We need a docking and charging station for one small camera drone: it lives outdoors under a powered weather cover, and the drone flies, returns and recharges with nobody on site. Security and survey firms will buy it through our dealers, so a dealer must be able to swap the electronics or the climate unit in 15 minutes with hand tools. Plan on 300 a year for five years. It's a premium product, but don't waste money. We're a sheet-metal shop: no glass-fibre work, and tooling money for two simple plastic moulds.

The drone weighs 2 kg, is 450 mm square over its propellers and 150 mm high, can hit the pad with 60 N and may land 130 mm off centre. It stands on four 10 mm legs, 180 mm over the outsides fore and aft and 171 mm side to side. The left legs are one charging pole and the right legs the other, bare on the outside for the lowest 15 mm. It takes 17 V at 10 A. It obeys only its own hand controller, 183 x 137 x 48 mm, so one must live inside, kept charged and switched on by its button. Expect ten flights a day in wind up to 12 m/s. Operators must see the pad and know the weather.

Keep it within 1.2 x 0.8 m open or shut, 850 mm high and 55 kg, and let one person roll it. It needs IP55, and it must hold 10 to 35 °C inside when it's -20 to 40 °C outside. Mains is 230 V, 1,500 W at most. The cover opens within 20 s, never pushes anyone harder than 150 N, and stays shut against a 500 N pull on its edge, even without power. A 300 N shove end on mustn't rack the frame.

**Design reasoning**

**Where the cover goes when it is open**

The footprint decides the layout. The drone needs a pad about 500 mm square, so the cover is some 650 mm long and 700 mm deep, and it has to disappear inside 1.2 x 0.8 m. Two halves that slide apart would each add 329 mm to a 658 mm cover, which makes 1.32 m. A lid hinged at the rear would reach 700 mm above its hinge when upright, which breaks the 850 mm height, or 700 mm behind the body when laid back. Both lose.

So I make the cover a half cylinder of 350 mm radius that turns 180 degrees about its own axis and hangs under the pad. The depth stays 700 mm all the way round. With the axis 380 mm above the floor, the open canopy clears the floor by 30 mm and the base rails by 9.7 mm. The pad and most of the equipment sit in a tapered tub inside that circle. The rim round the pad reaches 328 mm from the axis, and the canopy's inner skin lies at 338 mm. The centred drone fits too: above its outermost propeller edge there is 224 mm of height over the pad.

Wind pressure on a cylinder points at its axis, so it hardly tries to turn the canopy. Weight is what the drive lifts: 7 kg x 9.8 x 0.2 m is 14 N m at mid-travel. I allow 6 N m more for wind. A worm gearmotor of 15 N m at 5 rpm, through a 19 to 38 tooth chain, gives 30 N m and 15 degrees a second, so a run takes 12 s. The worm holds the canopy wherever it stops.

The motor drives only one end. A single 1.5 mm skin is an open section and twists easily. I bond a 0.5 mm inner skin over 10 mm of foam, which closes the section and insulates it. Its torsion constant is then about 198,000 mm⁴ instead of 1,240, so 30 N m over 653 mm twists it 0.2 degrees.

The tub hangs on two fixed, hollow stainless trunnions, and the canopy's hubs turn round them on sealed 6007 bearings. Cables pass through the 22 mm bores in nylon sleeves. Since the tub and pedestals both stand still, no cable twists.

**Force on a hand, force on the lock**

On the way down the canopy's own weight adds up to 14 N m to the drive's push and the wind 6 N m, so 150 N at the edge leaves the drive 150 x 0.35 - 20 = 32.5 N m. The gearmotor's full 30 N m would leave only 8% for scatter. So a slip hub on the motor gives way at 13 N m, which is 26 N m at the canopy, and the driver's current limit of 2 A allows the same 26 N m if the slip hub seizes. That is (26 + 20) / 0.35 = 131 N at the edge. I allow each of them 15% of scatter: 22 N m still lifts the 20 N m of weight and wind, and 30 N m makes 143 N. Nearer the axis the same torque means more force, so a sensing edge on each pedestal's inner face turns the canopy back at a touch of 15 N.

A spring-shot 8 mm bolt enters the chain wheel 47 mm from the axis when the canopy is shut. A 500 N pull puts 500 x 350 / 47 = 3.7 kN on it: 74 MPa in shear and, over 8.4 mm from the solenoid's nose to the wheel's middle, about 620 MPa in bending. The pin is hardened 440C, which yields near 1,900 MPa.

The feet stand close together across the dock, so about 170 N against the top of the shut canopy would tip it. The 500 N pull on the canopy's edge can do more: 500 x 0.67 m, less 124 N m from the dock's weight, leaves some 210 N m about the far feet. So a folded clip of 3 mm stainless on the middle of each base rail, 0.54 m from those feet, holds the dock down with 210 / 0.54 = 390 N. That bends the clip to about 125 MPa beside its M8 ground bolt; 304 yields at about 205. The two bolts go in the box, with packing for what the levelling feet lift. Until they are in, the dock can still tip.

**Catching four legs**

A funnel could centre the drone, but a 30-degree slope over 130 mm would take 75 mm of the tub's depth, and it would not press on the contacts. I use four bars that close in two pairs over a flat pad. Each bar travels 160 mm. Pair B closes first, to 180 mm, which puts the legs' middles at 85 mm either side of centre. Pair A then brings a gold-plated bronze leaf against them, one pole on each bar, with its crests at those same 85 mm. It touches them 5 to 13 mm above the pad, within their bare 15 mm.

Each pair has one 36 mm planetary motor, two belts and a cross shaft, with the two bars clamped to opposite runs. The driver is held to 0.4 A, of which 0.15 A is idle: 0.25 A x 3.1 N m/A / 7.6 mm is about 100 N for the pair, and the belts bear 120 N. Four crests at 5 to 6 N and the drone's full 20 N weight as friction add up to about 42 N.

**Rain, heat and access**

The open pad gets wet. A rubber kerb rings it, slots inside the kerb drain to a gutter, and the air grilles lie over pans with weirs, so water leaves by hoses and only air goes on.

The tub holds two pull-out modules behind a locked hatch: the air conditioner, and a control box with the hand controller strapped on top and a servo on its button. In frost, about 1.1 m² of bare aluminium at 6 W/m²K and 0.8 m² of lined skin at 2.5 lose some 260 W over 30 K, and the heater gives 400 W. Cooling I estimate at 465 W, still to be tested. The condenser breathes through the floor and the rear cover, apart from the inside air.

Radio decides the weather pod on the left pedestal. Its hood is ABS, so the aerials work inside it. It carries the wind and rain sensors, the plugs and the stop button. A camera looks at the pad from the rim.

**Making it in this shop**

At 300 a year, nearly everything is laser-cut, folded and welded. The pedestals' welded frames and the rails carry the whole dock, so I drew them in 304 stainless, nearly three times as stiff as aluminium but too heavy for the 55 kg; tub, canopy and deck are 5052 aluminium. Bars and guides are sawn from 6063. Trunnions and hubs are turned. The hood is bent hot from sheet. The two moulds go to the air duct, with its drafted pan and weir, and the controller's cradle. Small nylon clamps and sleeves are printed. Motors, rails, belts, chain, bearings, compressor, coils, power supply, switchgear and sensors are bought.

Assembly starts with the tub and its trunnions. The deck comes ready from the bench with its bar drives. The modules slide in, the canopy drops over the trunnions through slots in its ends, and the hubs push on. The pedestals slide over them, the rails screw down, and then come drive, cables, covers and pod. The ground clips go on last, where the dock will stand. For service, the hatch folds down onto the base rail. Each module has two screws and its plugs, and the hand controller's two aerial leads come off with the control box's plugs.

**Against the brief**

- Size: met. 979 mm long to the pod, about 1.01 m with its coiled earth lead, 700 mm deep, 730 mm high.
- Mass: missed. I estimate 63 kg against 55, and the stainless frame is the largest share. The pedestals and rails must go to aluminium 1.4 times as thick, about half the weight, which saves only some 6 of their 12 kg; flat sheet stays as stiff in bending, but the folded sections drop to 1.4 / 2.8, half their stiffness. Another 2 kg and the weight of the backup battery must come off the other sheet metal; where, and whether the frame stands the end shove, has to be worked out.
- Rolling by hand: levelling castors rated 50 kg each; to be tried.
- Off-centre landing: met. There is room for 155 mm along the canopy and 160 mm across.
- Hard landing: met. 60 N bends the 3 mm pad about 1 mm. On one 3 mm rib of the air grilles it makes 60 x 44 / 8 / 4.5 = 73 MPa, and 5052-H32 yields at 193.
- Charging at 17 V and 10 A: the charger gives up to 20 V and 15 A; the heat in the contacts is to be tested.
- Hand controller: it fits its cradle, and 30 W charge it against the 12 W it uses; the servo's press on its button is to be tried.
- Seeing the pad: missed. The lens stands 5 mm above the rim and 31 mm behind its edge, so the rim hides 34 x 31 / 5 = 210 mm of the pad, 34 mm below. The camera must stand higher, clear of the propellers.
- Weather: rain is sensed, but the wind cups turn 220 mm below the shut canopy's top, 146 mm from its end, which can shelter them. They need a taller mast.
- Opening: to be timed. 12 s at full speed leaves 8 s for the bolt and the slow ends of travel.
- 150 N on a person: to be tested. By calculation it is 143 N at the edge at most, even if the slip hub seizes; nearer the axis the limit depends on the sensing edges. Whether slip hub and driver keep within 15%, and whether 22 N m lifts the canopy in frost, is to be tried.
- 500 N pull: the bolt and the ground clips hold by calculation; the whole path, down to the ground, is to be tested.
- End shove: at the axis, 300 N x 0.28 m / 4 is 21 N m a corner. Higher up it is more; sway is to be tested.
- IP55, inside temperature, 12 m/s wind and the 15-minute swap: to be tested.
- Ten flights a day: about forty 12 s runs. The canopy's motor driver relies on the pauses between them and needs a heat trial.
- Mains: met. The 600 W supply draws about 700 W of the 1,500 W allowed.
- Moulds: met, two. Cost: not costed.

There are two weak spots, and both stay open. Charging waits while the heater runs, because with the controls they want 29.5 A and the supply gives 25. At -20 °C the heater runs 260 / 400 of the time, which leaves ten charges a day 50 minutes each at most. The buyer must say how long a charge takes; if it is longer, a larger supply must go in. There is no backup battery, so in a power cut the canopy stays as it is until the power returns. A drone still out would come down on the round canopy and slide off, so a battery must run the controls and drives until it is in; its size and weight are to be worked out.

The model that follows has neither the lighter frame and sheet metal nor the battery, the higher camera and the taller mast yet, and I hold back its release until all are in and the charging time is settled.

design.py (build123d, millimetres) builds the pieces and their assembly, and ends with product, the parts list, where each made piece names the folder of its shop programs. Its other words: bodies: what moves as one, the first standing still; joins: how the copies of a body hold; joints: a tree, each at 0 in the pose drawn; stops: copies that meet at the end of a range; couples: gears, screws, belts and cables; followers: pushed along until they touch; cables: drawn only; order: each copy with the way it comes from, and how far; show: about six seconds of the product at work; carries: the load of its use; yearly: how many are made in a year; spec: the ratings, loads, sizes and flows of such a product; drives: what moves each axis; tools: tool points with their payload. Part 1 of 6:

FILE: design.py
"""Drone dock with a rotating canopy. x runs along the canopy, y to the rear, z up from the floor."""
import math
from functools import cache

from build123d import *


def sin(degrees):
    return math.sin(math.radians(degrees))


def cos(degrees):
    return math.cos(math.radians(degrees))


def tan(degrees):
    return math.tan(math.radians(degrees))


# ---------------------------------------------------------------- sizes

CLEAR = {3: 3.4, 4: 4.5, 5: 5.5, 6: 6.6}  # clearance holes, ISO 273
PITCH = {2: 0.4, 3: 0.5, 4: 0.7, 5: 0.8, 6: 1}
SINK = {3: 6.72, 4: 8.96, 5: 11.2}  # ISO 10642 heads
CLINCH = {3: (4.2, 6.3, 1.5), 4: (5.4, 7.9, 2), 5: (6.4, 8.7, 2), 6: (8.7, 11, 4)}  # hole, body, height
STANDOFF_D, STANDOFF_H = 4.2, 8
PILOT = 2.3  # for tapping screws 2.9
THIN, SHEET, PLATE = 1.5, 2, 3  # sheet thicknesses
EDGE_BREAK = 0.3  # taken off the cut edges of sheet that a hand meets, before coating
MOULDED = 2.4  # wall of the plastic pieces
MOULDED_R = MOULDED / 2  # their inside corners; the outside has one wall more
FOAM = 10  # insulation
GASKET, GASKET_GAP = 3, 2  # foam under screwed covers, free and squeezed
SPACER, SPACER_GRIP = {3: 5, 4: 7, 5: 8}, 0.25  # those screws clamp through spacers, which the foam holds
SPONGE, SPONGE_GAP = 4, 2.8  # seals at the hatch and the ducts, free and squeezed
FILTER, FILTER_GAP = 5, 3.5  # open-cell mats over the air inlet and outlet, free and under the inlet's frame

# Base and pedestals; a pedestal's origin is the middle of its inner face's lower edge
BASE_Z, BASE_H, BASE_Y, BASE_OPENING_Y = 80, 47, 335, 254
BASE_CORNER_X = 363  # where the cut corner meets the front, at the top
PED_X, PED_THICK, PED_H, PED_FOOT_Y = 338, 120, 366, 223
PED_LEAN, PED_SLOPE, PED_R = 8, 17.5, 18
WING_W, WING_ROOT, WING_FROM = 20, 45, 214  # the flanges that carry the base rails
RAIL_SCREW_X, RAIL_SCREW_Y, RAIL_SLOT = 10, (266, 324), 2.4  # the slots take up the tub's length
GUSSET, GUSSET_TAPER, GUSSET_Z, GUSSET_SCREWS = (64, 36), 7, 22, (14, 55)  # inside the rails
GROUND_CLIP, GROUND_CLIP_SCREWS, GROUND_BOLT_HOLE, GROUND_BOLT_IN = (50, 114, 50), 30, 9, 18  # width, height and reach; the M8 bolt stands so far inside the rail's face
BREATHER_D, BREATHER_AT = 5, (149, 25)
EDGE, EDGE_PROUD, EDGE_ENDS, EDGE_LEAD_Z = (8, 6), 1, (280, 55), 288  # sensing edges; the heights of their front and rear ends
COVER_FRAME_W, COVER_SCREW_IN = 14, 9.5
COVER_SCREW_V = (14, 125, 240)  # up the cover
COVER_TOP_SCREW_Y = 85
CASTOR_X, CASTOR_Y, CASTOR_HOLES = 32, 218, 42
CASTOR_PAD = (62, 160, 10)
CASTOR_H = BASE_Z - CASTOR_PAD[2]
CASTOR_PLATE, CASTOR_PLATE_T, CASTOR_TRAIL, CASTOR_WHEEL, CASTOR_TREAD, CASTOR_FOOT_X = 55, 4, 31, 44, 20, -12

# Canopy, about its axis
AXIS_Z, CANOPY_R, CANOPY_X, CANOPY_SKIRT, CANOPY_SWING = 380, 350, 329, 5, 180
LINER_R = CANOPY_R - THIN - FOAM
CANOPY_LOBE_R, CANOPY_SLOT, CANOPY_END_T, INNER_SKIN = 58, 44, 2.5, 0.5

# Hub, trunnion and chain drive
BEARING_D, BEARING_OD, BEARING_W = 35, 62, 14  # 6007
HUB_GRIP, SHAFT_GRIP = 0.02, 0.01  # the bearings' seats are so much under size, M7
JOURNAL_D = BEARING_D - 0.02  # g6
SEAL_D, SEAL_W, FELT_D, FELT_T = 40, 7, 104, 4
HUB_D, HUB_FLANGE_D, HUB_FLANGE_T, HUB_SPIGOT_D, HUB_SPIGOT_L, HUB_L, HUB_THROAT = 84, 112, 6, 72, 10, 23, 54
HUB_BOLT_R, HUB_BOLT_ANGLES = 49, (-30, 30, 90, 150, 210)
WHEEL_BOLT_R, WHEEL_BOLTS, WHEEL_BOLT_DEEP = 36.5, 6, 10
HUB_END_X, RETAINER_BORE = CANOPY_X + HUB_L, 56  # chain wheel and stop cam hold the outer rings in
TRUNNION_BORE, TRUNNION_SPIGOT_D, TRUNNION_THREAD, TRUNNION_FLATS = 22, 36, 30, 27
TRUNNION_FLANGE_D, TRUNNION_FLANGE_T, TRUNNION_BOLT_R, TRUNNION_BOLTS = 86, 6, 35, 6
TRUNNION_TAIL, TRUNNION_NOSE = 10, 19
ARM_T, ARM_BOSS, ARM_W, ARM_REACH, ARM_ANGLE, ARM_PLAY = 6, 52, 18, 42, -45, 0.03
DOWEL_D, DOWEL_L, DOWEL_GRIP = 6, 10, 0.02
DOWEL_HOLE = DOWEL_D + ARM_PLAY
CIRCLIP_GROOVE, CIRCLIP_T = 33, 1.5  # DIN 471, 35
BRIDGE_X, BRIDGE_Y, BRIDGE_FOOT_Y, BRIDGE_STUD_Y = 35, 72, 97, 86.5  # from the pedestal's inner face
BRIDGE_TOP, IDLE_BRIDGE_LOW, DRIVE_BRIDGE_LOW = 38, -60, -242  # from the axis
BRIDGE_STUD_Z, LINK_WINDOW = (26, -48, -228), (55, -105, -45)
CHAIN_PITCH, CHAIN_LINKS, CHAIN_ROLLER, TOOTH_W = 9.525, 66, 6.35, 5.3  # 06B-1
CHAIN_PIN_D, CHAIN_PIN_L = 3.28, 13.5  # ISO 606
PINION_TEETH, WHEEL_TEETH = 19, 38
CHAIN_RUN = CHAIN_LINKS - (PINION_TEETH + WHEEL_TEETH) / 2
CHAIN_CENTRES = CHAIN_PITCH / 4 * (CHAIN_RUN + math.sqrt(CHAIN_RUN ** 2 - 2 * ((WHEEL_TEETH - PINION_TEETH) / math.pi) ** 2))
MOTOR_PLATE, MOTOR_PLATE_T, MOTOR_SLOTS, MOTOR_HOLES, MOTOR_PILOT, MOTOR_SHAFT = (76, 128), 4, (50, 104), 42, 28, 12
STOP_Y, STOP_LUG, STOP_REACH, STOP_CAM_T, BUFFER_D, BUFFER_H = 54, 16, 62, 5, 20, 10
STOP_BLOCK, BUFFER_STUD = (20, 25, 28), 10
SENSOR_D, SENSOR_L, SENSOR_GAP = 8, 30, 1
TARGET_H, TARGET_LAG = 4, 2  # a screw head on the lug; the end switches lie so far past its middle, and answer 1.6 degrees before the stops
BOLT_R, BOLT_D, BOLT_PLAY, BOLT_STROKE = 47, 8, 1, 7  # the bolt that locks the chain wheel
SOLENOID_D, SOLENOID_NOSE, SOLENOID_TAIL, SOLENOID_FLANGE_T, SOLENOID_HOLES = 25, 13, 20, 3, 42
DRIVE_BOX_AT = (-117, 21)  # on the drive bridge's front leg: from the axis, and from the wall

# Cable ways
SLEEVE_BORE, SLEEVE_FLANGE, TONGUE, TONGUE_TIE = 19.6, (26, 2), (8, 2, 7), 3
FINGERS, FINGER_GAP, FINGER_L = 6, 2.5, 25  # the sleeve's fingers close into their gaps as the barbs pass the bore; no cable fits a gap
GUARD_REACH, GUARD_Y, GUARD_WEB, GUARD_FOOT, GUARD_SLOT_X = 30, 7.6, 9, 46, (-22, -15)  # from the tub's end
GUARD_Z, GUARD_FOOT_Z, GUARD_TIE_Z, GUARD_STUD_AT = (-56, -22), (-70, -46), -40, ((22, -60), (38, -60))  # from the axis
LOOM = {  # diameter; y and z from the axis, in the left trunnion; from the tub's end, behind the belt guard
    "mains": (7, 4.3, 4.3, 25), "signals": (6, -4.6, 4.6, 25.5), "network": (5.5, -4.8, -1.8, 19.5), "earth": (4, 5, -3.6, 18),
    "stop": (4, 0.1, -5.4, 18.5), "radio 1": (3, -0.5, 8.2, 27), "radio 2": (3, -0.4, 0, 22.2)}
DRIVE_CABLE_D, DRIVE_CABLE_X, MAINS_CLIP_Y = 7, 18.5, (55, 100)
CLIP_W, CLIP_T, CLIP_REACH, CLIP_POST, POD_CLIP_AT = 9, 1.5, 11, 25, (127, -31)  # P-clips for the mains cable
PROTECTOR, PROTECTOR_AT, PROTECTOR_FOOT_T, PROTECTOR_EAR = (62, 24, 18), (76, 90), 1, 6  # Ethernet's surge protector: forward of the axis, and under it
RJ45 = (14, 11.9, 8)  # socket, IEC 60603-7: depth, width, height

# Tub; its origin is the middle of the floor's underside
TUB_Z, TUB_X, TUB_FLOOR_Y, TUB_Y, TUB_SLOPE, TUB_H, TUB_LIP = 125, 305, 155, 320, 36, 315, 18
TUB_KNEE = (TUB_Y - TUB_FLOOR_Y) / tan(TUB_SLOPE)
TUB_SLANT = (TUB_Y - TUB_FLOOR_Y) / sin(TUB_SLOPE)
TUB_AXIS = AXIS_Z - TUB_Z
HATCH_X, HATCH_LOW, HATCH_HIGH, HATCH_GAP, HATCH_SWING = 293, 19, 243, 1.5, 58.6  # heights run up the slope
HINGE_X, HINGE_L, HINGE_W, HINGE_KNUCKLE, HINGE_HOLES = (-265, 0, 265), 45, 22, 4.2, (30, 14)
HINGE_S = HATCH_LOW - HATCH_GAP / 2
LOCK_S, LOCK_D, LOCK_FLATS = 211, 19, 16
RIB, RIB_X, RIB_S, POST_S = 20, 275, 172, 52  # square tubes that hold the hatch flat against its gasket
DOORWAY_X, DOORWAY_LOW, DOORWAY_HIGH, DOOR_SEAL_W, DOOR_SEAL_WALL = 283, 40, 231, 8, 0.8
INTERLOCK, INTERLOCK_HOLES, INTERLOCK_AT, INTERLOCK_GAP = (36, 26, 13), 22, (-245, 246), 6
SERVICE_X, SERVICE_LOW, SERVICE_HIGH, SERVICE_LAP, SERVICE_PITCH = 270, 40, 235, 22, 112  # rear opening
SHELF_Y, SHELF_H, GUIDE, GUIDE_H, GUIDE_LEAD_IN = 140, 40, 15, 20, (3.5, 10)
LEDGE_Y, LEDGE_W, LEDGE_REACH, LEDGE_SCREW_X = 135, 50, 32, 288
RIM_DRIP, RIM_SCREW_X = 12, (-260, -90, 90, 260)
WIPER_PRESS, WIPER_RISE, WIPER_FOOT, WIPER_T, HUB_WIPER_T = 2, 15, 14, 3, 4  # the lips lie above the axis, 20 inside the shut canopy
DRAIN_AT, PROBE_AT, WEEP_AT = ((-200, 0), (200, -110)), (-285, -40), ((-140, 10), (140, 10))
DRAIN_D, DRAIN_WALL, DRAIN_DROP = 12, 1, 8  # the pipes that are welded through the floor
INTAKE, INTAKE_AT, INTAKE_SLOTS, FILTER_SCREWS = (206, 184), (180, 40), (174, 152), (192, 170)  # the condenser's air
SHELF_WINDOWS = ((200, 130, -50), (160, 64, 92))  # width, depth and y, under the control box and the mains plate
SHELF_EARTH_AT, REAR_EARTH_AT = (8, 126), (20, 70)
HOSE_AT, HOSE_D, HOSE_HOLE = ((0, 100), (0, 56), (0, 78)), 11, 15  # the gutter and the two traps drain through shelf and floor

# Deck and centring bars, from the middle of the pad's top; u runs with a pair, v across it
DECK_Z, DECK_HALF, PAD, BAR_TRAVEL = 408, 260, 500, 160
DECK_EDGE = DECK_HALF - 2 * PLATE
DECK_FOOT_Z = -102
SLIDE_Z, SLIDE_L, SLIDE_H, SLIDE_HOLE_PITCH = -16, 500, 13, 25  # miniature rail 12
CARRIAGE_L, CARRIAGE_HOLES, CARRIAGE_HOME = 34.5, (15, 20), 217.5
SLIDE_STOP_U, SLIDE_SCREW_U = (37.5, 237.5), 137.5
BAR_W, BAR_H, BAR_SCREWS, BAR_THREAD, BUSH_HOLE = 16, 12, 7, 9, 6
BAR_U = (PAD + BAR_W) / 2
BAR_V = DECK_HALF + SLIDE_H
PAIRS = {"A": (0, 9, -42), "B": (90, 24, -70)}  # turn about z, the bars' height, the pulleys' height
BELT_PITCH, BELT_W, BELT_T, PULLEY_TEETH, PULLEY_FLANGE_R = 3, 6, 1.27, 16, 9  # 3GT
PULLEY_PD = PULLEY_TEETH * BELT_PITCH / math.pi
STATION_U, PULLEY_V, PULLEY_OD = 237, DECK_HALF + 2, PULLEY_PD - 0.76
BELT_V = PULLEY_V + 4.5
SENSOR_DROP, FLANGE_DROP, CLAMP_L, CLAMP_SCREWS = 18.5, 26, 18, 10
SHAFT_D, SHAFT_FLAT, SHAFT_BEARING_OD = 8, 7, 16  # F688
SHAFT_SEAT, SHAFT_GROUND = SHAFT_BEARING_OD - SHAFT_GRIP, SHAFT_D - 0.01  # M7 and g6
SHAFT_L = 2 * (PULLEY_V + 15)
BAR_MOTOR_D, BAR_MOTOR_L, BAR_MOTOR_PCD, BAR_MOTOR_BOSS, TENSION = 36, 110.5, 28, 16, 3
LEG_V = PAD / 2 - BAR_TRAVEL - 5  # where the bars of pair B leave the middles of 10 mm legs
INSULATOR, INSULATOR_RAMP, INSULATOR_HOLE = (270, 10, 4), 30, 5
CONTACT_STUDS, CONTACT_STUD_L, CONTACT_T, CONTACT_W, CONTACT_LIFT = 64, 30, 0.5, 8, 4.3
CONTACT_WING, BUSH_FLANGE_T, WASHER_T = 72, 1.5, 0.5
LOOP_X, LOOP_Y, LOOP_R, LEAD_D, LEAD_OFF = 177, -290, 22, 4, 2.4  # the rolling loops of the contacts' leads
LEAD_SHELF, LEAD_SHELF_X, TIE_PITCH, TIE_WEB, BAR_TIE_Y = (120, 37, 12), 130, 106, 6, (-140, -255)
GUTTER, GUTTER_U, SPOUT_D, SPOUT_WALL, SPOUT_L = (16, 12), 244, 8, 1, 14.5
RAIN_SLOT, RAIN_SLOT_U, RAIN_SLOT_PITCH, RAIN_SLOTS, KERB = (40, 5), 241, 58, 8, (4, 1.5)
CAMERA_Y, PORTHOLE_D, THERMOMETER_D = 284, 20, 12
JUNCTION_AT, SMOKE_AT, BOX_HOLES = (-120, 70), (0, 150), 84

# Pull-out modules, from the middle of the underside's front edge
MODULE_X, MODULE_W, MODULE_EAR, LID_DROP = 140, 240, 16, 14
MODULE_Z = TUB_Z + SHELF_H
MODULE_Y = -SHELF_Y - THIN
CLIMATE_D, CLIMATE_H, CONTROL_D, CONTROL_H = 300, 134, 180, 85
HANDLE_HOLES, HANDLE_Z, HANDLE_SEAT = 94, 26, 5
DIVIDER_Y, COLD_Y, HOT_X = 136, 69, 40
FAN, FAN_T, FAN_HOLES, SMALL_FAN, SMALL_FAN_T, SMALL_FAN_HOLES = 120, 25, 105, 40, 10, 32
COIL_T, COIL_FEET, COIL_AXIS = 36, (90, 52), 65
SMALL_FAN_AT, COMPRESSOR_AT, COMPRESSOR_FEET_R = (-81, 35), (-68, 200), 38
HEATER_X, EVAPORATOR_X, CONDENSATE_X = 29, -13, (-80, 13, 80)
PIPE_D, PIPE_WALL, PIPE_BEND, PIPE_SOCKET, PIPE_PLAY, PIPE_SLOT = 6, 0.8, 12, 5, 0.05, 10
CAPILLARY_D, CAPILLARY_BORE, CAPILLARY_COIL = 2, 0.8, (17, 2.2, 8.5)  # radius, pitch, turns
MOUNT, MOUNT_EYE, MOUNT_SLOT, MOUNT_H, CAPILLARY_MOUNTS = 13, 7, (1.2, 2.7), 4.5, (222, -80)  # tie mounts: y on the side wall, x on the divider
PIPE_LOOP = (-80, 283, 35)  # the discharge pipe's first lower corner
BEAD, COLLAR_W, PUTTY_W = 6, 5, 8
MOUTH, MOUTH_X, MOUTH_H, MOUTH_SLOPE = (50, 100), 62, 7, 4
INLET, INLET_Y = (120, 56), 178
DUCT_FLANGE, DUCT_STUD_IN, DUCT_DRAFT = 14, 6, 1
TRAP_L, TRAP_H, TRAP_FALL, WEIR, TRAP_BOSS = 130, 75, 2, 50, 6  # the pan behind each duct; depths run from the pad's underside
GRILLE_Y, GRILLE_SLOTS, TRAP_OUTLET_Y = 128, 11, 168  # from the duct's middle
ELBOW_SEAT, ELBOW_REACH, TRAP_HOSE_Z = 7.5, 18, 311
PORT_Z, PORT_D, PORT_PITCH, PORTS = 67, 16, 23, 10
CLIMATE_PORT_X, CONTROL_FAN_AT = (-96, -66), ((-80, 26), (80, 26))
BOARD_DECK_Z, BOARD_DECK_FROM, BOARD_T, BOARD_HOLE_IN = 38, 26, 1.6, 4
BOARDS = {  # length, width, middle, level
    "Charger": (175, 95, (-27, 127), 0), "Charge board": (160, 48, (-30, 50), 0), "Handset board": (50, 104, (90, 108), 0),
    "Climate board": (95, 100, (-64, 126), 1), "Canopy board": (60, 100, (17, 126), 1), "Gateway": (60, 100, (81, 126), 1),
    "Bars board": (160, 45, (-20, 50), 1)}
HEADERS = {  # the middles of the boards' connectors
    "Canopy board": {"motor": (-6, -41), "power": (-22, -26), "switches": (19, -27), "bolt": (18, -36), "bus": (0, 44), "bus out": (0, 37)},
    "Bars board": {"motor A": (-50, 14), "motor B": (50, 14), "power": (0, 14), "switches": (-30, -16), "bus": (62, -17), "bus out": (62, -10)},
    "Charge board": {"charger": (-71, -2), "contacts": (-22, 7), "serial": (0, 17), "thermometer": (44, -17), "bus": (58, 17), "bus out": (58, 10)},
    "Climate board": {"unit": (0, -42), "deck": (26, -42), "bus": (0, 44), "bus out": (0, 37)},
    "Handset board": {"servo": (-16, -15), "lamp": (-5, -15), "fan 1": (5, -15), "fan 2": (15, -15), "power": (-10, -46), "charge": (9, -47), "bus": (0, 45)}}
BOARD_POST, HANDSET_LEAD_AT = (-12, 16), (100, 47)
HANDSET, HANDSET_R, HANDSET_PLAY, BUTTON_IN, BUTTON_D, BUTTON_H = (183, 137, 48), 14, 1, 8.5, 8, 1
HANDSET_SOCKETS, HANDSET_SOCKET_Z = 110, 24
CRADLE_AT, CRADLE_H, CRADLE_STUDS, CRADLE_DRAFT = (-22, 92), 20, 162, 1
STRAP_W, STRAP_T = 20, 1.2
SERVO, SERVO_HOLES, SERVO_OFFSET, SERVO_EAR = (22.8, 12.2), 27.8, 5.3, 2.5  # micro servo, 13 g
SERVO_Y, SERVO_RISE, HORN, HORN_Z, BUTTON_SWING = 100, 5, 24, 14.5, 6.5  # the horn closes 2 of gap, and presses the button 0.7
BRACKET_W, BRACKET_FOOT, BRACKET_STUDS = 34, 30, (20, 22)
MAINS_Y, MAINS_W, MAINS_H, MAINS_FOOT, MAINS_LIP = 44, 226, 140, 116, 18
ROOF_D, ROOF_SKIRT, ROOF_KERB, ROOF_SCREWS = 141, 50, 8, (160, 11)
SUPPLY, SUPPLY_HOLES, SUPPLY_Z = (225, 124, 41), (150, 50), 69
DIN_Y, DIN_Z, DIN_SCREWS, DIN_FOOT, DIN_FOOT_STUDS = 65, 73, 212, 20, (160, 53)
MAINS_SCREW_AT, EARTH_STUD_AT = ((-105, 84), (105, 84)), (104, 102)

# Weather pod, in the left pedestal's frame: x outward, y to the front
POD_X, POD_H, POD_RETURN_Y, POD_WALL = 183, 99, 92, 3
POD_Z = PED_H - POD_H
POD_SCREWS, POD_SCREW_Z = (150, 44), 315
POD_HOOD_SCREW_X, POD_HOOD_SCREW_Y = (102, 168), 102
POD_HOOK_X, POD_HOOK_Y, POD_LIFT = 89, 65, 5  # the hood slides on so much too low, and is lifted until its two hooks catch
POD_TAB_W, POD_TAB_WEB, POD_SLOT = 22, 4, (8, 5)  # the chassis's tabs, which the hooks catch
HOOK_REACH, HOOK_ARM, HOOK_TOOTH, HOOK_LEAD_IN, HOOK_PLAY = 29, 10, 6, (1.2, 2), 1
POD_CABLE_HOLE, POD_EARTH_AT = 32, (160, 62)
ANEMOMETER_AT, RAIN_AT = (137, -48), (136, 63)
PLUG_AT, STOP_BUTTON_AT, EARTH_AT, SOUNDER_AT = ((140, 22), (153, -66)), (114, 68), (150, -22), (108, -55)
ANTENNA, ANTENNA_Z, RADIO_ANTENNA, RADIO_ANTENNA_AT = (80, 20, 1), 348, (12, 60, 1), (85, 322)  # inside the pod's end

LOW = (Align.CENTER, Align.CENTER, Align.MIN)
HIGH = (Align.CENTER, Align.CENTER, Align.MAX)
RISING = (Align.CENTER, Align.MIN)
SIDES = (1, -1)
X, Y, Z = Vector(1, 0, 0), Vector(0, 1, 0), Vector(0, 0, 1)

# Faces that carry several features
COVER_FACE = Plane((PED_THICK, 0, 0), x_dir=Y, z_dir=(cos(PED_LEAN), 0, sin(PED_LEAN)))
FRONT_SLOPE = Plane((0, -TUB_FLOOR_Y, 0), x_dir=X, z_dir=(0, -cos(TUB_SLOPE), -sin(TUB_SLOPE)))
REAR_SLOPE = Plane((0, TUB_FLOOR_Y, 0), x_dir=-X, z_dir=(0, cos(TUB_SLOPE), -sin(TUB_SLOPE)))
COVER_FRAME_DEPTH = PLATE + GASKET_GAP
HATCH_FRAME_DEPTH = SHEET + SPONGE_GAP


# ---------------------------------------------------------------- shared sketches and patterns

def grid(dx, dy, x=0, y=0):
    """The corners of a rectangle, or the ends of a line where one side is 0."""
    return [(x + i * dx / 2, y + j * dy / 2) for i in (SIDES if dx else (0,)) for j in (SIDES if dy else (0,))]


def ring(radius, angles):
    return [(radius * cos(a), radius * sin(a)) for a in angles]


def at(point, way=Z):
    """A place whose z points along way, with its x level."""
    way = Vector(way).normalized()
    return Location(Plane(point, x_dir=X if abs(way.Z) > 0.999 else Z.cross(way), z_dir=way))


FLIP = Rot(180, 0, 0)


def strip(path, t, radius=None):
    """The section of a bent sheet whose metal lies to the left of path. The inside radius is t unless given."""
    points = [Vector(p) for p in path]
    ways = [(b - a).normalized() for a, b in zip(points, points[1:])]
    left = [Vector(-w.Y, w.X) for w in ways]
    back = [points[0] + left[0] * t, *(p + (m + n) * (t / (1 + m.dot(n))) for p, m, n in zip(points[1:], left, left[1:])), points[-1] + left[-1] * t]
    with BuildSketch() as section:
        Polygon(*points, *back[::-1], align=None)
        for p, q, before, after in zip(points[1:], back[1:], ways, ways[1:]):
            outer, inner = (p, q) if before.cross(after).Z > 0 else (q, p)
            fillet(section.vertices().sort_by_distance(outer)[0], (radius or t) + t)
            fillet(section.vertices().sort_by_distance(inner)[0], radius or t)
    return section.sketch


def trapezoid(half, low, high, slope, top_r=0, low_r=0):
    """Symmetric about x = 0, half wide at y = low, its sides leaning in by slope."""
    top = half - (high - low) * tan(slope)
    with BuildSketch() as outline:
        Polygon((-half, low), (half, low), (top, high), (-top, high), align=None)
        if top_r:
            fillet(outline.vertices().group_by(Axis.Y)[-1], top_r)
        if low_r:
            fillet(outline.vertices().group_by(Axis.Y)[0], low_r)
    return outline.sketch


def window(half, low, high, radius):
    with BuildSketch() as outline:
        with Locations((0, (low + high) / 2)):
            RectangleRounded(2 * half, high - low, radius)
    return outline.sketch


def holes(points, d):
    with BuildSketch() as pattern:
        with Locations(*points):
            Circle(d / 2)
    return pattern.sketch


def double_d(d, flats):
    with BuildSketch() as hole:
        Circle(d / 2)
        Rectangle(d, flats, mode=Mode.INTERSECT)
    return hole.sketch


def turned(profile):
    """A solid of revolution about z from (radius, z) corners."""
    with BuildPart() as solid:
        with BuildSketch(Plane.XZ):
            Polygon(*profile, align=None)
        revolve(axis=Axis.Z)
    return solid.part


# ---------------------------------------------------------------- base and pedestals

def pedestal_y(z):
    return PED_FOOT_Y - z * tan(PED_SLOPE)


def pedestal_x(z):
    return PED_THICK - z * tan(PED_LEAN)


def pedestal_outline(inset, low, depth=0, low_r=0):
    """The pedestal's outline on a plane that lies depth under its leaning face."""
    slope = math.degrees(math.atan(tan(PED_SLOPE) * cos(PED_LEAN)))
    half = pedestal_y(low * cos(PED_LEAN) - depth * sin(PED_LEAN)) - inset / cos(PED_SLOPE)
    return trapezoid(half, low, (PED_H - inset + depth * sin(PED_LEAN)) / cos(PED_LEAN), slope, max(PED_R - inset, 3), low_r)


# The cut corner's face passes through the pedestal's front outer edge
CORNER_FRONT = Vector(BASE_CORNER_X - PED_X, BASE_Y, BASE_H)
CORNER_SIDE = Vector(pedestal_x(BASE_H), pedestal_y(BASE_H), BASE_H)
CORNER_FOOT = Vector(PED_THICK, PED_FOOT_Y, 0)
CORNER_FACE = Plane(CORNER_SIDE, x_dir=CORNER_FRONT - CORNER_SIDE, z_dir=(CORNER_FOOT - CORNER_SIDE).cross(CORNER_FRONT - CORNER_SIDE))
CORNER_BEND = CORNER_FACE.z_dir.get_angle(Z)


def corner_x(y, z, depth):
    """Where a plane depth under the cut corner's face passes y and z."""
    n, o = CORNER_FACE.z_dir, CORNER_FACE.origin
    return o.X - (depth + n.Y * (y - o.Y) + n.Z * (z - o.Z)) / n.X


PED_AXIS = AXIS_Z - BASE_Z
CASTOR_BOLT_AT = [p for s in SIDES for p in grid(CASTOR_HOLES, CASTOR_HOLES, CASTOR_X, s * CASTOR_Y)]
RAIL_SCREW_AT = [(RAIL_SCREW_X, s * y) for s in SIDES for y in RAIL_SCREW_Y]
BRIDGE_STUD_AT = [(s * BRIDGE_STUD_Y, z) for z in BRIDGE_STUD_Z for s in SIDES]
COVER_SCREW_AT = [*((s * (pedestal_y(v * cos(PED_LEAN)) - COVER_SCREW_IN), v) for v in COVER_SCREW_V for s in SIDES), (0, COVER_SCREW_V[0]),
                  *grid(2 * COVER_TOP_SCREW_Y, 0, y=PED_H / cos(PED_LEAN) - COVER_SCREW_IN)]
POD_SCREW_AT = grid(*POD_SCREWS, y=POD_SCREW_Z)
POD_CABLE_AT = (0, PED_AXIS / cos(PED_LEAN))
EDGE_LEAD_AT = grid(2 * pedestal_y(EDGE_LEAD_Z) - 10, 0, y=EDGE_LEAD_Z)  # both lie under the sensing edge, whose lead takes the front one


@cache
def make_pedestal_wall():
    """Inner face, with the foot and the two flanges for the base rails folded outward. The band is welded to all of them."""
    wing_y, wing_z, bend = BASE_Y - THIN - 0.5, BASE_H - THIN, 2 * SHEET
    foot_x = pedestal_x(SHEET) - PLATE - 0.5
    with BuildPart() as wall:
        with BuildSketch(Plane.YZ):
            add(trapezoid(pedestal_y(bend), bend, PED_H, PED_SLOPE, PED_R))
            with Locations((0, bend)):
                Rectangle(2 * wing_y, wing_z - 2 * bend, align=RISING)
            with Locations((0, PED_AXIS)):
                Circle(HUB_D / 2 + 2, mode=Mode.SUBTRACT)
                add(holes(BRIDGE_STUD_AT, 6), mode=Mode.SUBTRACT)
            add(holes(EDGE_LEAD_AT, 3.5), mode=Mode.SUBTRACT)
            add(holes(grid(2 * BREATHER_AT[0], 0, y=BREATHER_AT[1]), BREATHER_D), mode=Mode.SUBTRACT)
        extrude(amount=SHEET)
        with BuildSketch(Plane.XZ):
            add(strip([(0, 2 * bend), (0, 0), (2 * bend, 0)], SHEET))
        extrude(amount=wing_y, both=True)
        with BuildSketch():
            tip, heel = corner_x(wing_y, SHEET, THIN + 0.5), corner_x(PED_FOOT_Y + 2, SHEET, THIN + 0.5)
            Polygon((bend, -wing_y), (tip, -wing_y), (heel, -PED_FOOT_Y - 2), (foot_x, -PED_FOOT_Y), (foot_x, PED_FOOT_Y), (heel, PED_FOOT_Y + 2), (tip, wing_y), (bend, wing_y), align=None)
        extrude(amount=SHEET)
        with Locations(*CASTOR_BOLT_AT):
            Hole(CLEAR[6] / 2, SHEET)
        for s in SIDES:
            with BuildSketch(Plane.XZ.offset(s * (WING_FROM + wing_y) / 2)):
                add(strip([(WING_W, wing_z), (0, wing_z), (0, wing_z - 2 * bend)], SHEET))
            extrude(amount=(wing_y - WING_FROM) / 2, both=True)
        with BuildSketch(Plane.XY.offset(wing_z)):  # the flanges widen toward the band
            root = pedestal_y(wing_z - SHEET) + 0.1
            Polygon((WING_W / 2, root), (WING_ROOT, root), (WING_W, wing_y), (WING_W / 2, wing_y), align=None)
            mirror(about=Plane.XZ)
        extrude(amount=SHEET, dir=-Z)
        with BuildSketch(Plane.XY.offset(wing_z)):
            add(holes(RAIL_SCREW_AT, CLINCH[4][0]))
        extrude(amount=-SHEET, mode=Mode.SUBTRACT)
    return wall.part


GUSSET_SCREW_AT = [(0, along) for along in GUSSET_SCREWS]
GROUND_CLIP_SCREW_AT = grid(GROUND_CLIP_SCREWS, 0, y=GUSSET_Z)  # on a rail's outer leg


@cache
def make_gusset():
    """Welded square to the pedestal's wall and screwed to a rail's inner leg, so that the frame cannot rack."""
    length, height = GUSSET
    with BuildPart() as gusset:
        with BuildSketch():
            add(trapezoid(height / 2, 0, length, GUSSET_TAPER, 4))
            add(holes(GUSSET_SCREW_AT, CLINCH[5][0]), mode=Mode.SUBTRACT)
        extrude(amount=SHEET)
    return gusset.part


@cache
def make_pedestal_band():
    """Front, top and rear of a pedestal, bent from one strip."""
    low, top = SHEET + THIN * sin(PED_SLOPE), pedestal_y(PED_H)
    with BuildPart() as band:
        with BuildSketch(Plane.YZ.offset(SHEET)):
            add(strip([(pedestal_y(low), low), (top, PED_H), (-top, PED_H), (-pedestal_y(low), low)], THIN, PED_R - THIN))
        extrude(amount=PED_THICK)
        split(bisect_by=COVER_FACE, keep=Keep.BOTTOM)
        with BuildSketch(Plane.XZ):  # clears the foot's bend
            Polygon((0, 0), (4 * SHEET, 0), (0, 4 * SHEET), align=None)
        extrude(amount=PED_FOOT_Y, both=True, mode=Mode.SUBTRACT)
    return band.part


def cover_ring(inset):
    with BuildSketch() as outline:
        add(pedestal_outline(THIN + inset, 4, COVER_FRAME_DEPTH))
        add(pedestal_outline(THIN + COVER_FRAME_W, 6 + COVER_FRAME_W, COVER_FRAME_DEPTH, 5), mode=Mode.SUBTRACT)
    return outline.sketch


@cache
def make_cover_frame():
    with BuildPart() as frame:
        with BuildSketch():
            add(cover_ring(0.1))
            add(holes(COVER_SCREW_AT, 3), mode=Mode.SUBTRACT)  # tapped M3
        extrude(amount=PLATE)
    return frame.part


@cache
def make_cover_gasket():
    with BuildPart() as gasket:
        with BuildSketch():
            add(cover_ring(0.6))
            add(holes(COVER_SCREW_AT, SPACER[3] - SPACER_GRIP), mode=Mode.SUBTRACT)
        extrude(amount=GASKET)
    return gasket.part


def pedestal_cover(pod):
    with BuildPart() as cover:
        with BuildSketch():
            add(pedestal_outline(THIN + 0.5, 0.5))
            if pod:
                add(holes(POD_SCREW_AT, CLINCH[5][0]), mode=Mode.SUBTRACT)
                add(holes([POD_CABLE_AT], POD_CABLE_HOLE), mode=Mode.SUBTRACT)
        extrude(amount=-PLATE)
        with Locations(*COVER_SCREW_AT):
            CounterSinkHole(CLEAR[3] / 2, SINK[3] / 2, counter_sink_angle=90)
    return cover.part


def make_right_cover():
    return pedestal_cover(pod=False)


def make_left_cover():
    return pedestal_cover(pod=True)


@cache
def make_base_rail():
    """The rear rail, about the middle of the base's underside; the front one is the same piece turned round."""
    bend, heel_y = 2 * THIN, pedestal_y(BASE_H - THIN) + 0.1
    depth = bend * tan(CORNER_BEND / 2)  # from the corner's sharp edge to where its bend begins
    edge = lambda y: Vector(PED_X + corner_x(y, BASE_H, depth * sin(CORNER_BEND)), y, BASE_H)
    heel, toe = edge(heel_y), edge(BASE_Y - bend)
    face = Plane(CORNER_FACE.origin + X * PED_X, x_dir=CORNER_FACE.x_dir, z_dir=CORNER_FACE.z_dir)
    on_face = lambda y, z: Vector(PED_X + corner_x(y, z, 0), y, z)
    knee = BASE_H - depth * sin(CORNER_BEND)
    with BuildPart() as rail:
        with BuildSketch(Plane.XY.offset(BASE_H)):  # half of the top
            Polygon((0, BASE_OPENING_Y + bend), (PED_X, BASE_OPENING_Y + bend), (PED_X, heel_y), (heel.X, heel.Y), (toe.X, toe.Y), (0, toe.Y), align=None)
            with Locations(*[(PED_X + RAIL_SCREW_X, y) for y in RAIL_SCREW_Y]):
                SlotCenterToCenter(RAIL_SLOT, CLEAR[4], mode=Mode.SUBTRACT)
        extrude(amount=-THIN)
        with BuildSketch(Plane.YZ):  # inner leg
            add(strip([(BASE_OPENING_Y + 2 * bend, BASE_H), (BASE_OPENING_Y, BASE_H), (BASE_OPENING_Y, 0)], THIN))
        extrude(amount=PED_X - 0.5)
        with BuildSketch(Plane.XZ.offset(-BASE_OPENING_Y)):  # for the gusset
            with Locations(*[(PED_X - along, GUSSET_Z) for along in GUSSET_SCREWS]):
                SlotCenterToCenter(RAIL_SLOT, CLEAR[5])
        extrude(amount=-THIN, mode=Mode.SUBTRACT)
        with BuildSketch(Plane.YZ):  # outer leg
            add(strip([(BASE_Y, BASE_H - 2 * bend), (BASE_Y, BASE_H), (BASE_Y - 2 * bend, BASE_H)], THIN))
        extrude(amount=toe.X - 0.5)
        with BuildSketch(Plane.XZ.offset(-BASE_Y)):
            Polygon((0, 0), (on_face(BASE_Y, 0).X, 0), (on_face(BASE_Y, BASE_H - bend).X, BASE_H - bend), (0, BASE_H - bend), align=None)
            add(holes(GROUND_CLIP_SCREW_AT, CLINCH[5][0]), mode=Mode.SUBTRACT)
        extrude(amount=THIN)
        along = (toe - heel).normalized()
        with BuildSketch(Plane(toe - along, x_dir=along.cross(Z), z_dir=-along)):  # the cut corner's bend
            add(strip([(depth + 5 * cos(CORNER_BEND), -5 * sin(CORNER_BEND)), (depth, 0), (-1, 0)], THIN))
        extrude(amount=(toe - heel).length - 3)
        with BuildSketch(face):  # its leg, which closes on the outer leg and on the pedestal
            low = THIN * cos(CORNER_BEND)
            corners = [on_face(pedestal_y(z) + 1.3, z) for z in (knee, low)] + [on_face(BASE_Y - THIN - 0.2, z) for z in (low, knee)]
            Polygon(*[(p.X, p.Y) for p in map(face.to_local_coords, corners)], align=None)
        extrude(amount=THIN, dir=-face.z_dir)
        mirror(about=Plane.YZ)
    return rail.part


@cache
def make_ground_clip():
    """Ties a base rail to the ground, so that the dock cannot tip. Its origin is on the floor, under the rail's outer face."""
    width, height, reach = GROUND_CLIP
    with BuildPart() as clip:
        with BuildSketch(Plane.YZ):
            add(strip([(PLATE - reach, 0), (PLATE, 0), (PLATE, height)], PLATE))
        extrude(amount=width / 2, both=True)
        with BuildSketch(Plane.XZ):
            add(holes([(x, BASE_Z + z) for x, z in GROUND_CLIP_SCREW_AT], CLEAR[5]))
        extrude(amount=-PLATE, mode=Mode.SUBTRACT)
        with BuildSketch():
            add(holes([(0, -GROUND_BOLT_IN)], GROUND_BOLT_HOLE))
        extrude(amount=PLATE, mode=Mode.SUBTRACT)
    return clip.part


@cache
def make_hub_seal():
    """Closes the gap between the pedestal's wall and the turning hub."""
    with BuildPart() as felt:
        with BuildSketch():
            Circle(FELT_D / 2)
            Circle(HUB_D / 2 - 0.25, mode=Mode.SUBTRACT)
        extrude(amount=FELT_T)
    return felt.part


@cache
def make_castor_pad():
    with BuildPart() as pad:
        with BuildSketch():
            RectangleRounded(*CASTOR_PAD[:2], 3)
            add(holes(grid(CASTOR_HOLES, CASTOR_HOLES), CLEAR[6]), mode=Mode.SUBTRACT)
        extrude(amount=CASTOR_PAD[2])
    return pad.part


# ---------------------------------------------------------------- canopy

CANOPY_INSIDE_X, CANOPY_INSIDE_R = CANOPY_X - CANOPY_END_T, LINER_R - INNER_SKIN


def rolled_skin(radius, t, lip, half):
    """Half a cylinder with a short skirt and a folded lip along both edges."""
    with BuildPart() as skin:
        with BuildSketch(Plane.YZ):
            Circle(radius)
            Circle(radius - t, mode=Mode.SUBTRACT)
            split(bisect_by=Plane.XZ, keep=Keep.BOTTOM)
            add([lip, mirror(lip, Plane.YZ, mode=Mode.PRIVATE)])
        extrude(amount=half, both=True)
    return skin.part


def make_canopy_skin():
    return rolled_skin(CANOPY_R, THIN, strip([(LINER_R + 1, -CANOPY_SKIRT), (CANOPY_R, -CANOPY_SKIRT), (CANOPY_R, 0)], THIN), CANOPY_INSIDE_X)


def make_canopy_inner_skin():
    """Bonded to the ribs and under the outer skin's lips. The closed section carries the drive's torque to the far end."""
    lip = strip([(CANOPY_R - 2 * THIN - 0.5, -CANOPY_SKIRT), (LINER_R, -CANOPY_SKIRT), (LINER_R, 0)], INNER_SKIN)
    return rolled_skin(LINER_R, INNER_SKIN, lip, CANOPY_INSIDE_X - 0.3)


@cache
def make_canopy_end():
    with BuildPart() as end:
        with BuildSketch() as outline:
            Circle(CANOPY_R)
            split(bisect_by=Plane.XZ, keep=Keep.BOTTOM)
            Rectangle(2 * CANOPY_R, CANOPY_SKIRT, align=(Align.CENTER, Align.MAX))
            fillet(outline.vertices().group_by(Axis.Y)[0], 2 * THIN)
            Circle(CANOPY_LOBE_R)
            Circle(HUB_SPIGOT_D / 2 + 0.1, mode=Mode.SUBTRACT)
            Rectangle(CANOPY_SLOT, CANOPY_R, align=(Align.CENTER, Align.MAX), mode=Mode.SUBTRACT)  # drops over the trunnion
            add(holes(ring(HUB_BOLT_R, HUB_BOLT_ANGLES), CLINCH[5][0]), mode=Mode.SUBTRACT)
        extrude(amount=CANOPY_END_T)
    return end.part


def arch(radius, depth, length, legs=0):
    with BuildPart() as half_ring:
        with BuildSketch():
            Circle(radius + depth)
            Circle(radius, mode=Mode.SUBTRACT)
            split(bisect_by=Plane.XZ, keep=Keep.BOTTOM)
            if legs:
                with Locations(*grid(2 * radius + depth, 0, y=-legs / 2)):
                    Rectangle(depth, legs)
        extrude(amount=length)
    return half_ring.part


LINER_L = CANOPY_INSIDE_X - 1.5 * PLATE - 1


def make_canopy_rib():
    return arch(LINER_R, FOAM, PLATE)


def make_canopy_liner():
    return arch(LINER_R, FOAM, LINER_L)


WHEEL_BOLT_AT = ring(WHEEL_BOLT_R, range(0, 360, 360 // WHEEL_BOLTS))
HUB_SEAT = BEARING_OD - HUB_GRIP
HUB_PROFILE = [  # z from the face that bears on the canopy
    (BEARING_OD / 2 + 0.5, -HUB_SPIGOT_L), (HUB_SPIGOT_D / 2 - 0.5, -HUB_SPIGOT_L), (HUB_SPIGOT_D / 2, 0.5 - HUB_SPIGOT_L), (HUB_SPIGOT_D / 2, 0),
    (HUB_FLANGE_D / 2, 0), (HUB_FLANGE_D / 2, HUB_FLANGE_T), (HUB_D / 2, HUB_FLANGE_T), (HUB_D / 2, HUB_L - 0.5), (HUB_D / 2 - 0.5, HUB_L),
    (BEARING_OD / 2 + 0.5, HUB_L), (HUB_SEAT / 2, HUB_L - 0.5), (HUB_SEAT / 2, HUB_L - BEARING_W), (HUB_THROAT / 2, HUB_L - BEARING_W),
    (HUB_THROAT / 2, SEAL_W + 1 - HUB_SPIGOT_L), (BEARING_OD / 2, SEAL_W + 1 - HUB_SPIGOT_L), (BEARING_OD / 2, 0.5 - HUB_SPIGOT_L)]


@cache
def make_hub():
    with BuildPart() as hub:
        with BuildSketch(Plane.XZ):
            Polygon(*HUB_PROFILE, align=None)
        revolve(axis=Axis.Z)
        with Locations(*[(x, y, HUB_FLANGE_T) for x, y in ring(HUB_BOLT_R, HUB_BOLT_ANGLES)]):
            CounterSinkHole(CLEAR[5] / 2, SINK[5] / 2, HUB_FLANGE_T, 90)
        with Locations(*[(x, y, HUB_L) for x, y in WHEEL_BOLT_AT]):
            Hole(2.5, WHEEL_BOLT_DEEP)  # tapped M5
    return hub.part


# Along the trunnion, from the tub's inside face
TRUNNION_SEAT = HUB_END_X - BEARING_W - TUB_X
TRUNNION_GROOVE = HUB_END_X - TUB_X
TRUNNION_NECK = PED_X + BRIDGE_X - TUB_X
TRUNNION_END = TRUNNION_NECK + TRUNNION_NOSE
TRUNNION_BOLT_AT = ring(TRUNNION_BOLT_R, range(0, 360, 360 // TRUNNION_BOLTS))
TRUNNION_OUTSIDE = [
    (TRUNNION_THREAD / 2 - 1, TRUNNION_END), (TRUNNION_THREAD / 2, TRUNNION_END - 1), (TRUNNION_THREAD / 2, TRUNNION_NECK),
    (JOURNAL_D / 2 - 0.5, TRUNNION_NECK), (JOURNAL_D / 2, TRUNNION_NECK - 1), (JOURNAL_D / 2, TRUNNION_SEAT),
    (SEAL_D / 2 - 0.7, TRUNNION_SEAT), (SEAL_D / 2, TRUNNION_SEAT - 2), (SEAL_D / 2, 0)]


@cache
def make_trunnion():
    """Its shoulder and a circlip locate the hub. The canopy's two ends flex to take up the lengths of the weldments."""
    bore = TRUNNION_BORE / 2
    with BuildPart() as pin:
        with BuildSketch(Plane.XZ):
            Polygon(*TRUNNION_OUTSIDE, (TRUNNION_SPIGOT_D / 2, 0), (TRUNNION_SPIGOT_D / 2, 0.5 - TRUNNION_TAIL), (TRUNNION_SPIGOT_D / 2 - 0.5, -TRUNNION_TAIL),
                    (bore + 1, -TRUNNION_TAIL), (bore, 1 - TRUNNION_TAIL), (bore, TRUNNION_END - 1), (bore + 1, TRUNNION_END), align=None)
            with Locations((CIRCLIP_GROOVE / 2, TRUNNION_GROOVE)):
                Rectangle(2, CIRCLIP_T + 0.1, align=Align.MIN, mode=Mode.SUBTRACT)
        revolve(axis=Axis.Z)
        with Locations(*[(0, s * (TRUNNION_FLATS + 5) / 2, TRUNNION_NECK) for s in SIDES]):  # the flats keep the tub level
            Box(TRUNNION_THREAD, 5, TRUNNION_NOSE, align=LOW, mode=Mode.SUBTRACT)
    return pin.part


DOWEL_AT, ARM_HOLE = ring(ARM_REACH, [ARM_ANGLE]), (TRUNNION_THREAD + 0.2, TRUNNION_FLATS + ARM_PLAY)

def level_arm(stock):
    with BuildPart() as arm:
        with BuildSketch():
            Circle(ARM_BOSS / 2)
            with Locations(*ring(ARM_REACH / 2, [ARM_ANGLE])):
                SlotCenterToCenter(ARM_REACH, ARM_W, rotation=ARM_ANGLE)
            Rectangle(*(side - 2 * stock for side in ARM_HOLE), mode=Mode.SUBTRACT)  # broached
            add(holes(DOWEL_AT, DOWEL_D - DOWEL_GRIP), mode=Mode.SUBTRACT)  # reamed
        extrude(amount=ARM_T)
    return arm.part


def make_level_arm():
    """Fits the trunnion's flats and is dowelled to the bridge, which holds the pad level within 0.2 degrees."""
    return level_arm(0)


@cache
def make_trunnion_flange():
    """Its holes are drilled after welding, in a jig that holds the trunnion by its flats."""
    with BuildPart() as flange:
        with BuildSketch():
            Circle(TRUNNION_FLANGE_D / 2)
            Circle(TRUNNION_SPIGOT_D / 2 + 0.1, mode=Mode.SUBTRACT)
            add(holes(TRUNNION_BOLT_AT, CLEAR[6]), mode=Mode.SUBTRACT)
        extrude(amount=TRUNNION_FLANGE_T)
    return flange.part


SLEEVE_END = TRUNNION_END + SLEEVE_FLANGE[1]


@cache
def make_loom_sleeve():
    """Keeps the cables off the trunnion's steel. Its fingers snap out at the inner end; at the outer end the cables are tied to its tongue."""
    bore, r, flange, tail = SLEEVE_BORE / 2, TRUNNION_BORE / 2 - 0.1, SLEEVE_FLANGE[0] / 2, -TRUNNION_TAIL
    (width, t, length), barb = TONGUE, TRUNNION_BORE / 2 + 1.5  # the barb reaches 0.5 past the bore's chamfer
    with BuildPart() as sleeve:
        with BuildSketch(Plane.XZ):
            Polygon((bore + 0.4, tail - 2.5), (r, tail - 2.5), (barb, tail - 0.4), (barb, tail - 0.1), (r, tail - 0.1), (r, TRUNNION_END), (flange, TRUNNION_END),
                    (flange, SLEEVE_END), (bore + 1, SLEEVE_END), (bore, SLEEVE_END - 1), (bore, tail - 1), align=None)
        revolve(axis=Axis.Z)
        with Locations((0, 0, tail)):
            with PolarLocations(flange / 2, FINGERS):
                Box(flange, FINGER_GAP, 2 * FINGER_L, mode=Mode.SUBTRACT)
        with BuildSketch(Plane.YZ):
            with Locations((bore + 0.1, TRUNNION_END)):
                Rectangle(t, SLEEVE_FLANGE[1] + length, align=Align.MIN)
            with Locations((bore + 0.1, SLEEVE_END + length)):  # a lip holds the tie on
                Rectangle(t + 1, 1.5, align=(Align.MIN, Align.MAX))
        extrude(amount=width / 2, both=True)
    return sleeve.part


BRIDGE_H = BRIDGE_X + PLATE - SHEET
MOTOR_SLOT_AT, END_SWITCH_AT = grid(*MOTOR_SLOTS), grid(2 * STOP_Y, 0, y=-TARGET_LAG)
BOLT_AT, SOLENOID_SCREW_AT = (-BOLT_R, 0), grid(0, SOLENOID_HOLES, -BOLT_R)
DRIVE_BOX_FACE = Plane((-BRIDGE_Y, *DRIVE_BOX_AT), x_dir=Y, z_dir=-X)


def bridge(low, drive):
    """Hat section on the pedestal's wall that holds the trunnion's outer end; its origin is on the axis."""
    with BuildPart() as hat:
        with BuildSketch(Plane.XZ.offset(-BRIDGE_TOP)):
            add(strip([(BRIDGE_FOOT_Y, PLATE), (BRIDGE_Y, PLATE), (BRIDGE_Y, BRIDGE_H), (-BRIDGE_Y, BRIDGE_H), (-BRIDGE_Y, PLATE), (-BRIDGE_FOOT_Y, PLATE)], PLATE))
        extrude(amount=BRIDGE_TOP - low)
        with BuildSketch():
            add(double_d(TRUNNION_THREAD + 0.2, TRUNNION_FLATS + 0.2))
            add(holes(DOWEL_AT, DOWEL_HOLE))  # reamed
            add(holes([p for p in BRIDGE_STUD_AT if p[1] > low], CLEAR[6]))
            if drive:
                with Locations((0, -CHAIN_CENTRES)):
                    Circle(38)  # passes the pinion
                    add(holes(MOTOR_SLOT_AT, CLINCH[6][0]))
                add(window(*LINK_WINDOW, 8))  # the chain's link is closed through it
                add(holes([BOLT_AT], SOLENOID_D + 0.2))
                add(holes(SOLENOID_SCREW_AT, CLINCH[4][0]))
            else:
                add(holes(END_SWITCH_AT, SENSOR_D))  # tapped M8 x 1
        extrude(amount=BRIDGE_H, mode=Mode.SUBTRACT)
        if drive:
            with BuildSketch(DRIVE_BOX_FACE):
                add(holes(grid(BOX_HOLES, 0), 3))
            extrude(amount=-PLATE, mode=Mode.SUBTRACT)
    return hat.part


def make_drive_bridge():
    return bridge(DRIVE_BRIDGE_LOW, drive=True)


def make_idle_bridge():
    return bridge(IDLE_BRIDGE_LOW, drive=False)


def make_motor_plate():
    """Its slots tension the chain."""
    with BuildPart() as plate:
        with BuildSketch():
            RectangleRounded(*MOTOR_PLATE, 6)
            Circle(MOTOR_PILOT / 2 + 0.1, mode=Mode.SUBTRACT)
            add(holes(grid(MOTOR_HOLES, MOTOR_HOLES), CLEAR[5]), mode=Mode.SUBTRACT)
            with Locations(*MOTOR_SLOT_AT):
                SlotCenterToCenter(6, CLEAR[6], rotation=90, mode=Mode.SUBTRACT)
        extrude(amount=MOTOR_PLATE_T)
    return plate.part


def make_stop_cam():
    """Its lug meets the buffers, and carries the screw whose head damps the end switches."""
    with BuildPart() as cam:
        with BuildSketch():
            Circle(HUB_D / 2 + 1)
            with Locations((STOP_REACH / 2, 0)):
                RectangleRounded(STOP_REACH, STOP_LUG, 2)
            Circle(RETAINER_BORE / 2, mode=Mode.SUBTRACT)
            add(holes(WHEEL_BOLT_AT, CLEAR[5]), mode=Mode.SUBTRACT)
            add(holes([(STOP_Y, 0)], 4), mode=Mode.SUBTRACT)  # tapped M4
        extrude(amount=STOP_CAM_T)
    return cam.part


BUFFER_REACH = PED_X + BRIDGE_X - HUB_END_X - STOP_CAM_T / 2


@cache
def make_stop_block():
    with BuildPart() as block:
        Box(*STOP_BLOCK, align=LOW)
        with Locations(at((0, STOP_BLOCK[1] / 2, BUFFER_REACH), Y)):
            Hole(3, BUFFER_STUD + 2 + 2 * PITCH[6])  # tapped M6
    return block.part


# ---------------------------------------------------------------- tub

TUB_OUTLINE = [(-TUB_Y, TUB_H), (-TUB_Y, TUB_KNEE), (-TUB_FLOOR_Y, 0), (TUB_FLOOR_Y, 0), (TUB_Y, TUB_KNEE), (TUB_Y, TUB_H)]
HINGE_SCREW_AT = [[p for x in HINGE_X for p in grid(HINGE_HOLES[0], 0, x, HINGE_S + s * HINGE_HOLES[1] / 2)] for s in (-1, 1)]  # on the tub, on the hatch
SERVICE_SCREW_AT = [*((k * SERVICE_PITCH, s) for k in range(-2, 3) for s in (SERVICE_LOW - SERVICE_LAP / 2, SERVICE_HIGH + SERVICE_LAP / 2)),
                    *grid(2 * SERVICE_X + SERVICE_LAP, SERVICE_PITCH, y=(SERVICE_LOW + SERVICE_HIGH) / 2)]
RIM_SCREW_AT = [(x, s * (TUB_Y - 11)) for x in RIM_SCREW_X for s in SIDES]
INLET_AT = (MODULE_X + HOT_X, MODULE_Y + INLET_Y)
MAINS_SCREW_ON_SHELF = [(x - MODULE_X, y + MAINS_Y) for x, y in MAINS_SCREW_AT]
INTERLOCK_STUD_AT = grid(INTERLOCK_HOLES, 0, *INTERLOCK_AT)
FILTER_SCREW_AT = grid(*FILTER_SCREWS)
CONDENSATE_AT, DRAIN_HOLE = [(MODULE_X + x, MODULE_Y + COLD_Y) for x in CONDENSATE_X], DRAIN_D + 0.2
MAINS_RUN_X = LOOM["mains"][3] - TUB_X
SHELF_CLIP_STUD_AT = [(MAINS_RUN_X + CLIP_REACH, y) for y in MAINS_CLIP_Y]


@cache
def make_tub_shell():
    with BuildPart() as shell:
        with BuildSketch(Plane.YZ):
            add(strip([(TUB_LIP - TUB_Y, TUB_H), *TUB_OUTLINE, (TUB_Y - TUB_LIP, TUB_H)], SHEET))
        extrude(amount=TUB_X, both=True)
        with BuildSketch(FRONT_SLOPE):
            add(window(HATCH_X + HATCH_GAP, HATCH_LOW - HATCH_GAP, HATCH_HIGH + HATCH_GAP, 2 + HATCH_GAP))
            add(holes(HINGE_SCREW_AT[0], CLINCH[3][0]))
            add(holes(WEEP_AT, 4))  # drain the hatch's rebate
        extrude(amount=-SHEET, mode=Mode.SUBTRACT)
        with BuildSketch(REAR_SLOPE):
            add(window(SERVICE_X, SERVICE_LOW, SERVICE_HIGH, 8))
            add(holes(SERVICE_SCREW_AT, CLINCH[4][0]))
        extrude(amount=-SHEET, mode=Mode.SUBTRACT)
        with BuildSketch():  # condenser air inlet and drains
            with Locations(INTAKE_AT):
                with GridLocations(10, INTAKE_SLOTS[1] / 2 + 4, INTAKE_SLOTS[0] // 10 + 1, 2):
                    SlotOverall(INTAKE_SLOTS[1] / 2 - 4, 4, rotation=90)
                add(holes(FILTER_SCREW_AT, CLINCH[4][0]))
            add(holes([*DRAIN_AT, *CONDENSATE_AT], DRAIN_HOLE))
            add(holes(HOSE_AT, HOSE_HOLE))
        extrude(amount=SHEET, mode=Mode.SUBTRACT)
        with BuildSketch(Plane.XY.offset(TUB_H)):
            add(holes(RIM_SCREW_AT, CLINCH[4][0]))
        extrude(amount=-SHEET, mode=Mode.SUBTRACT)
    return shell.part
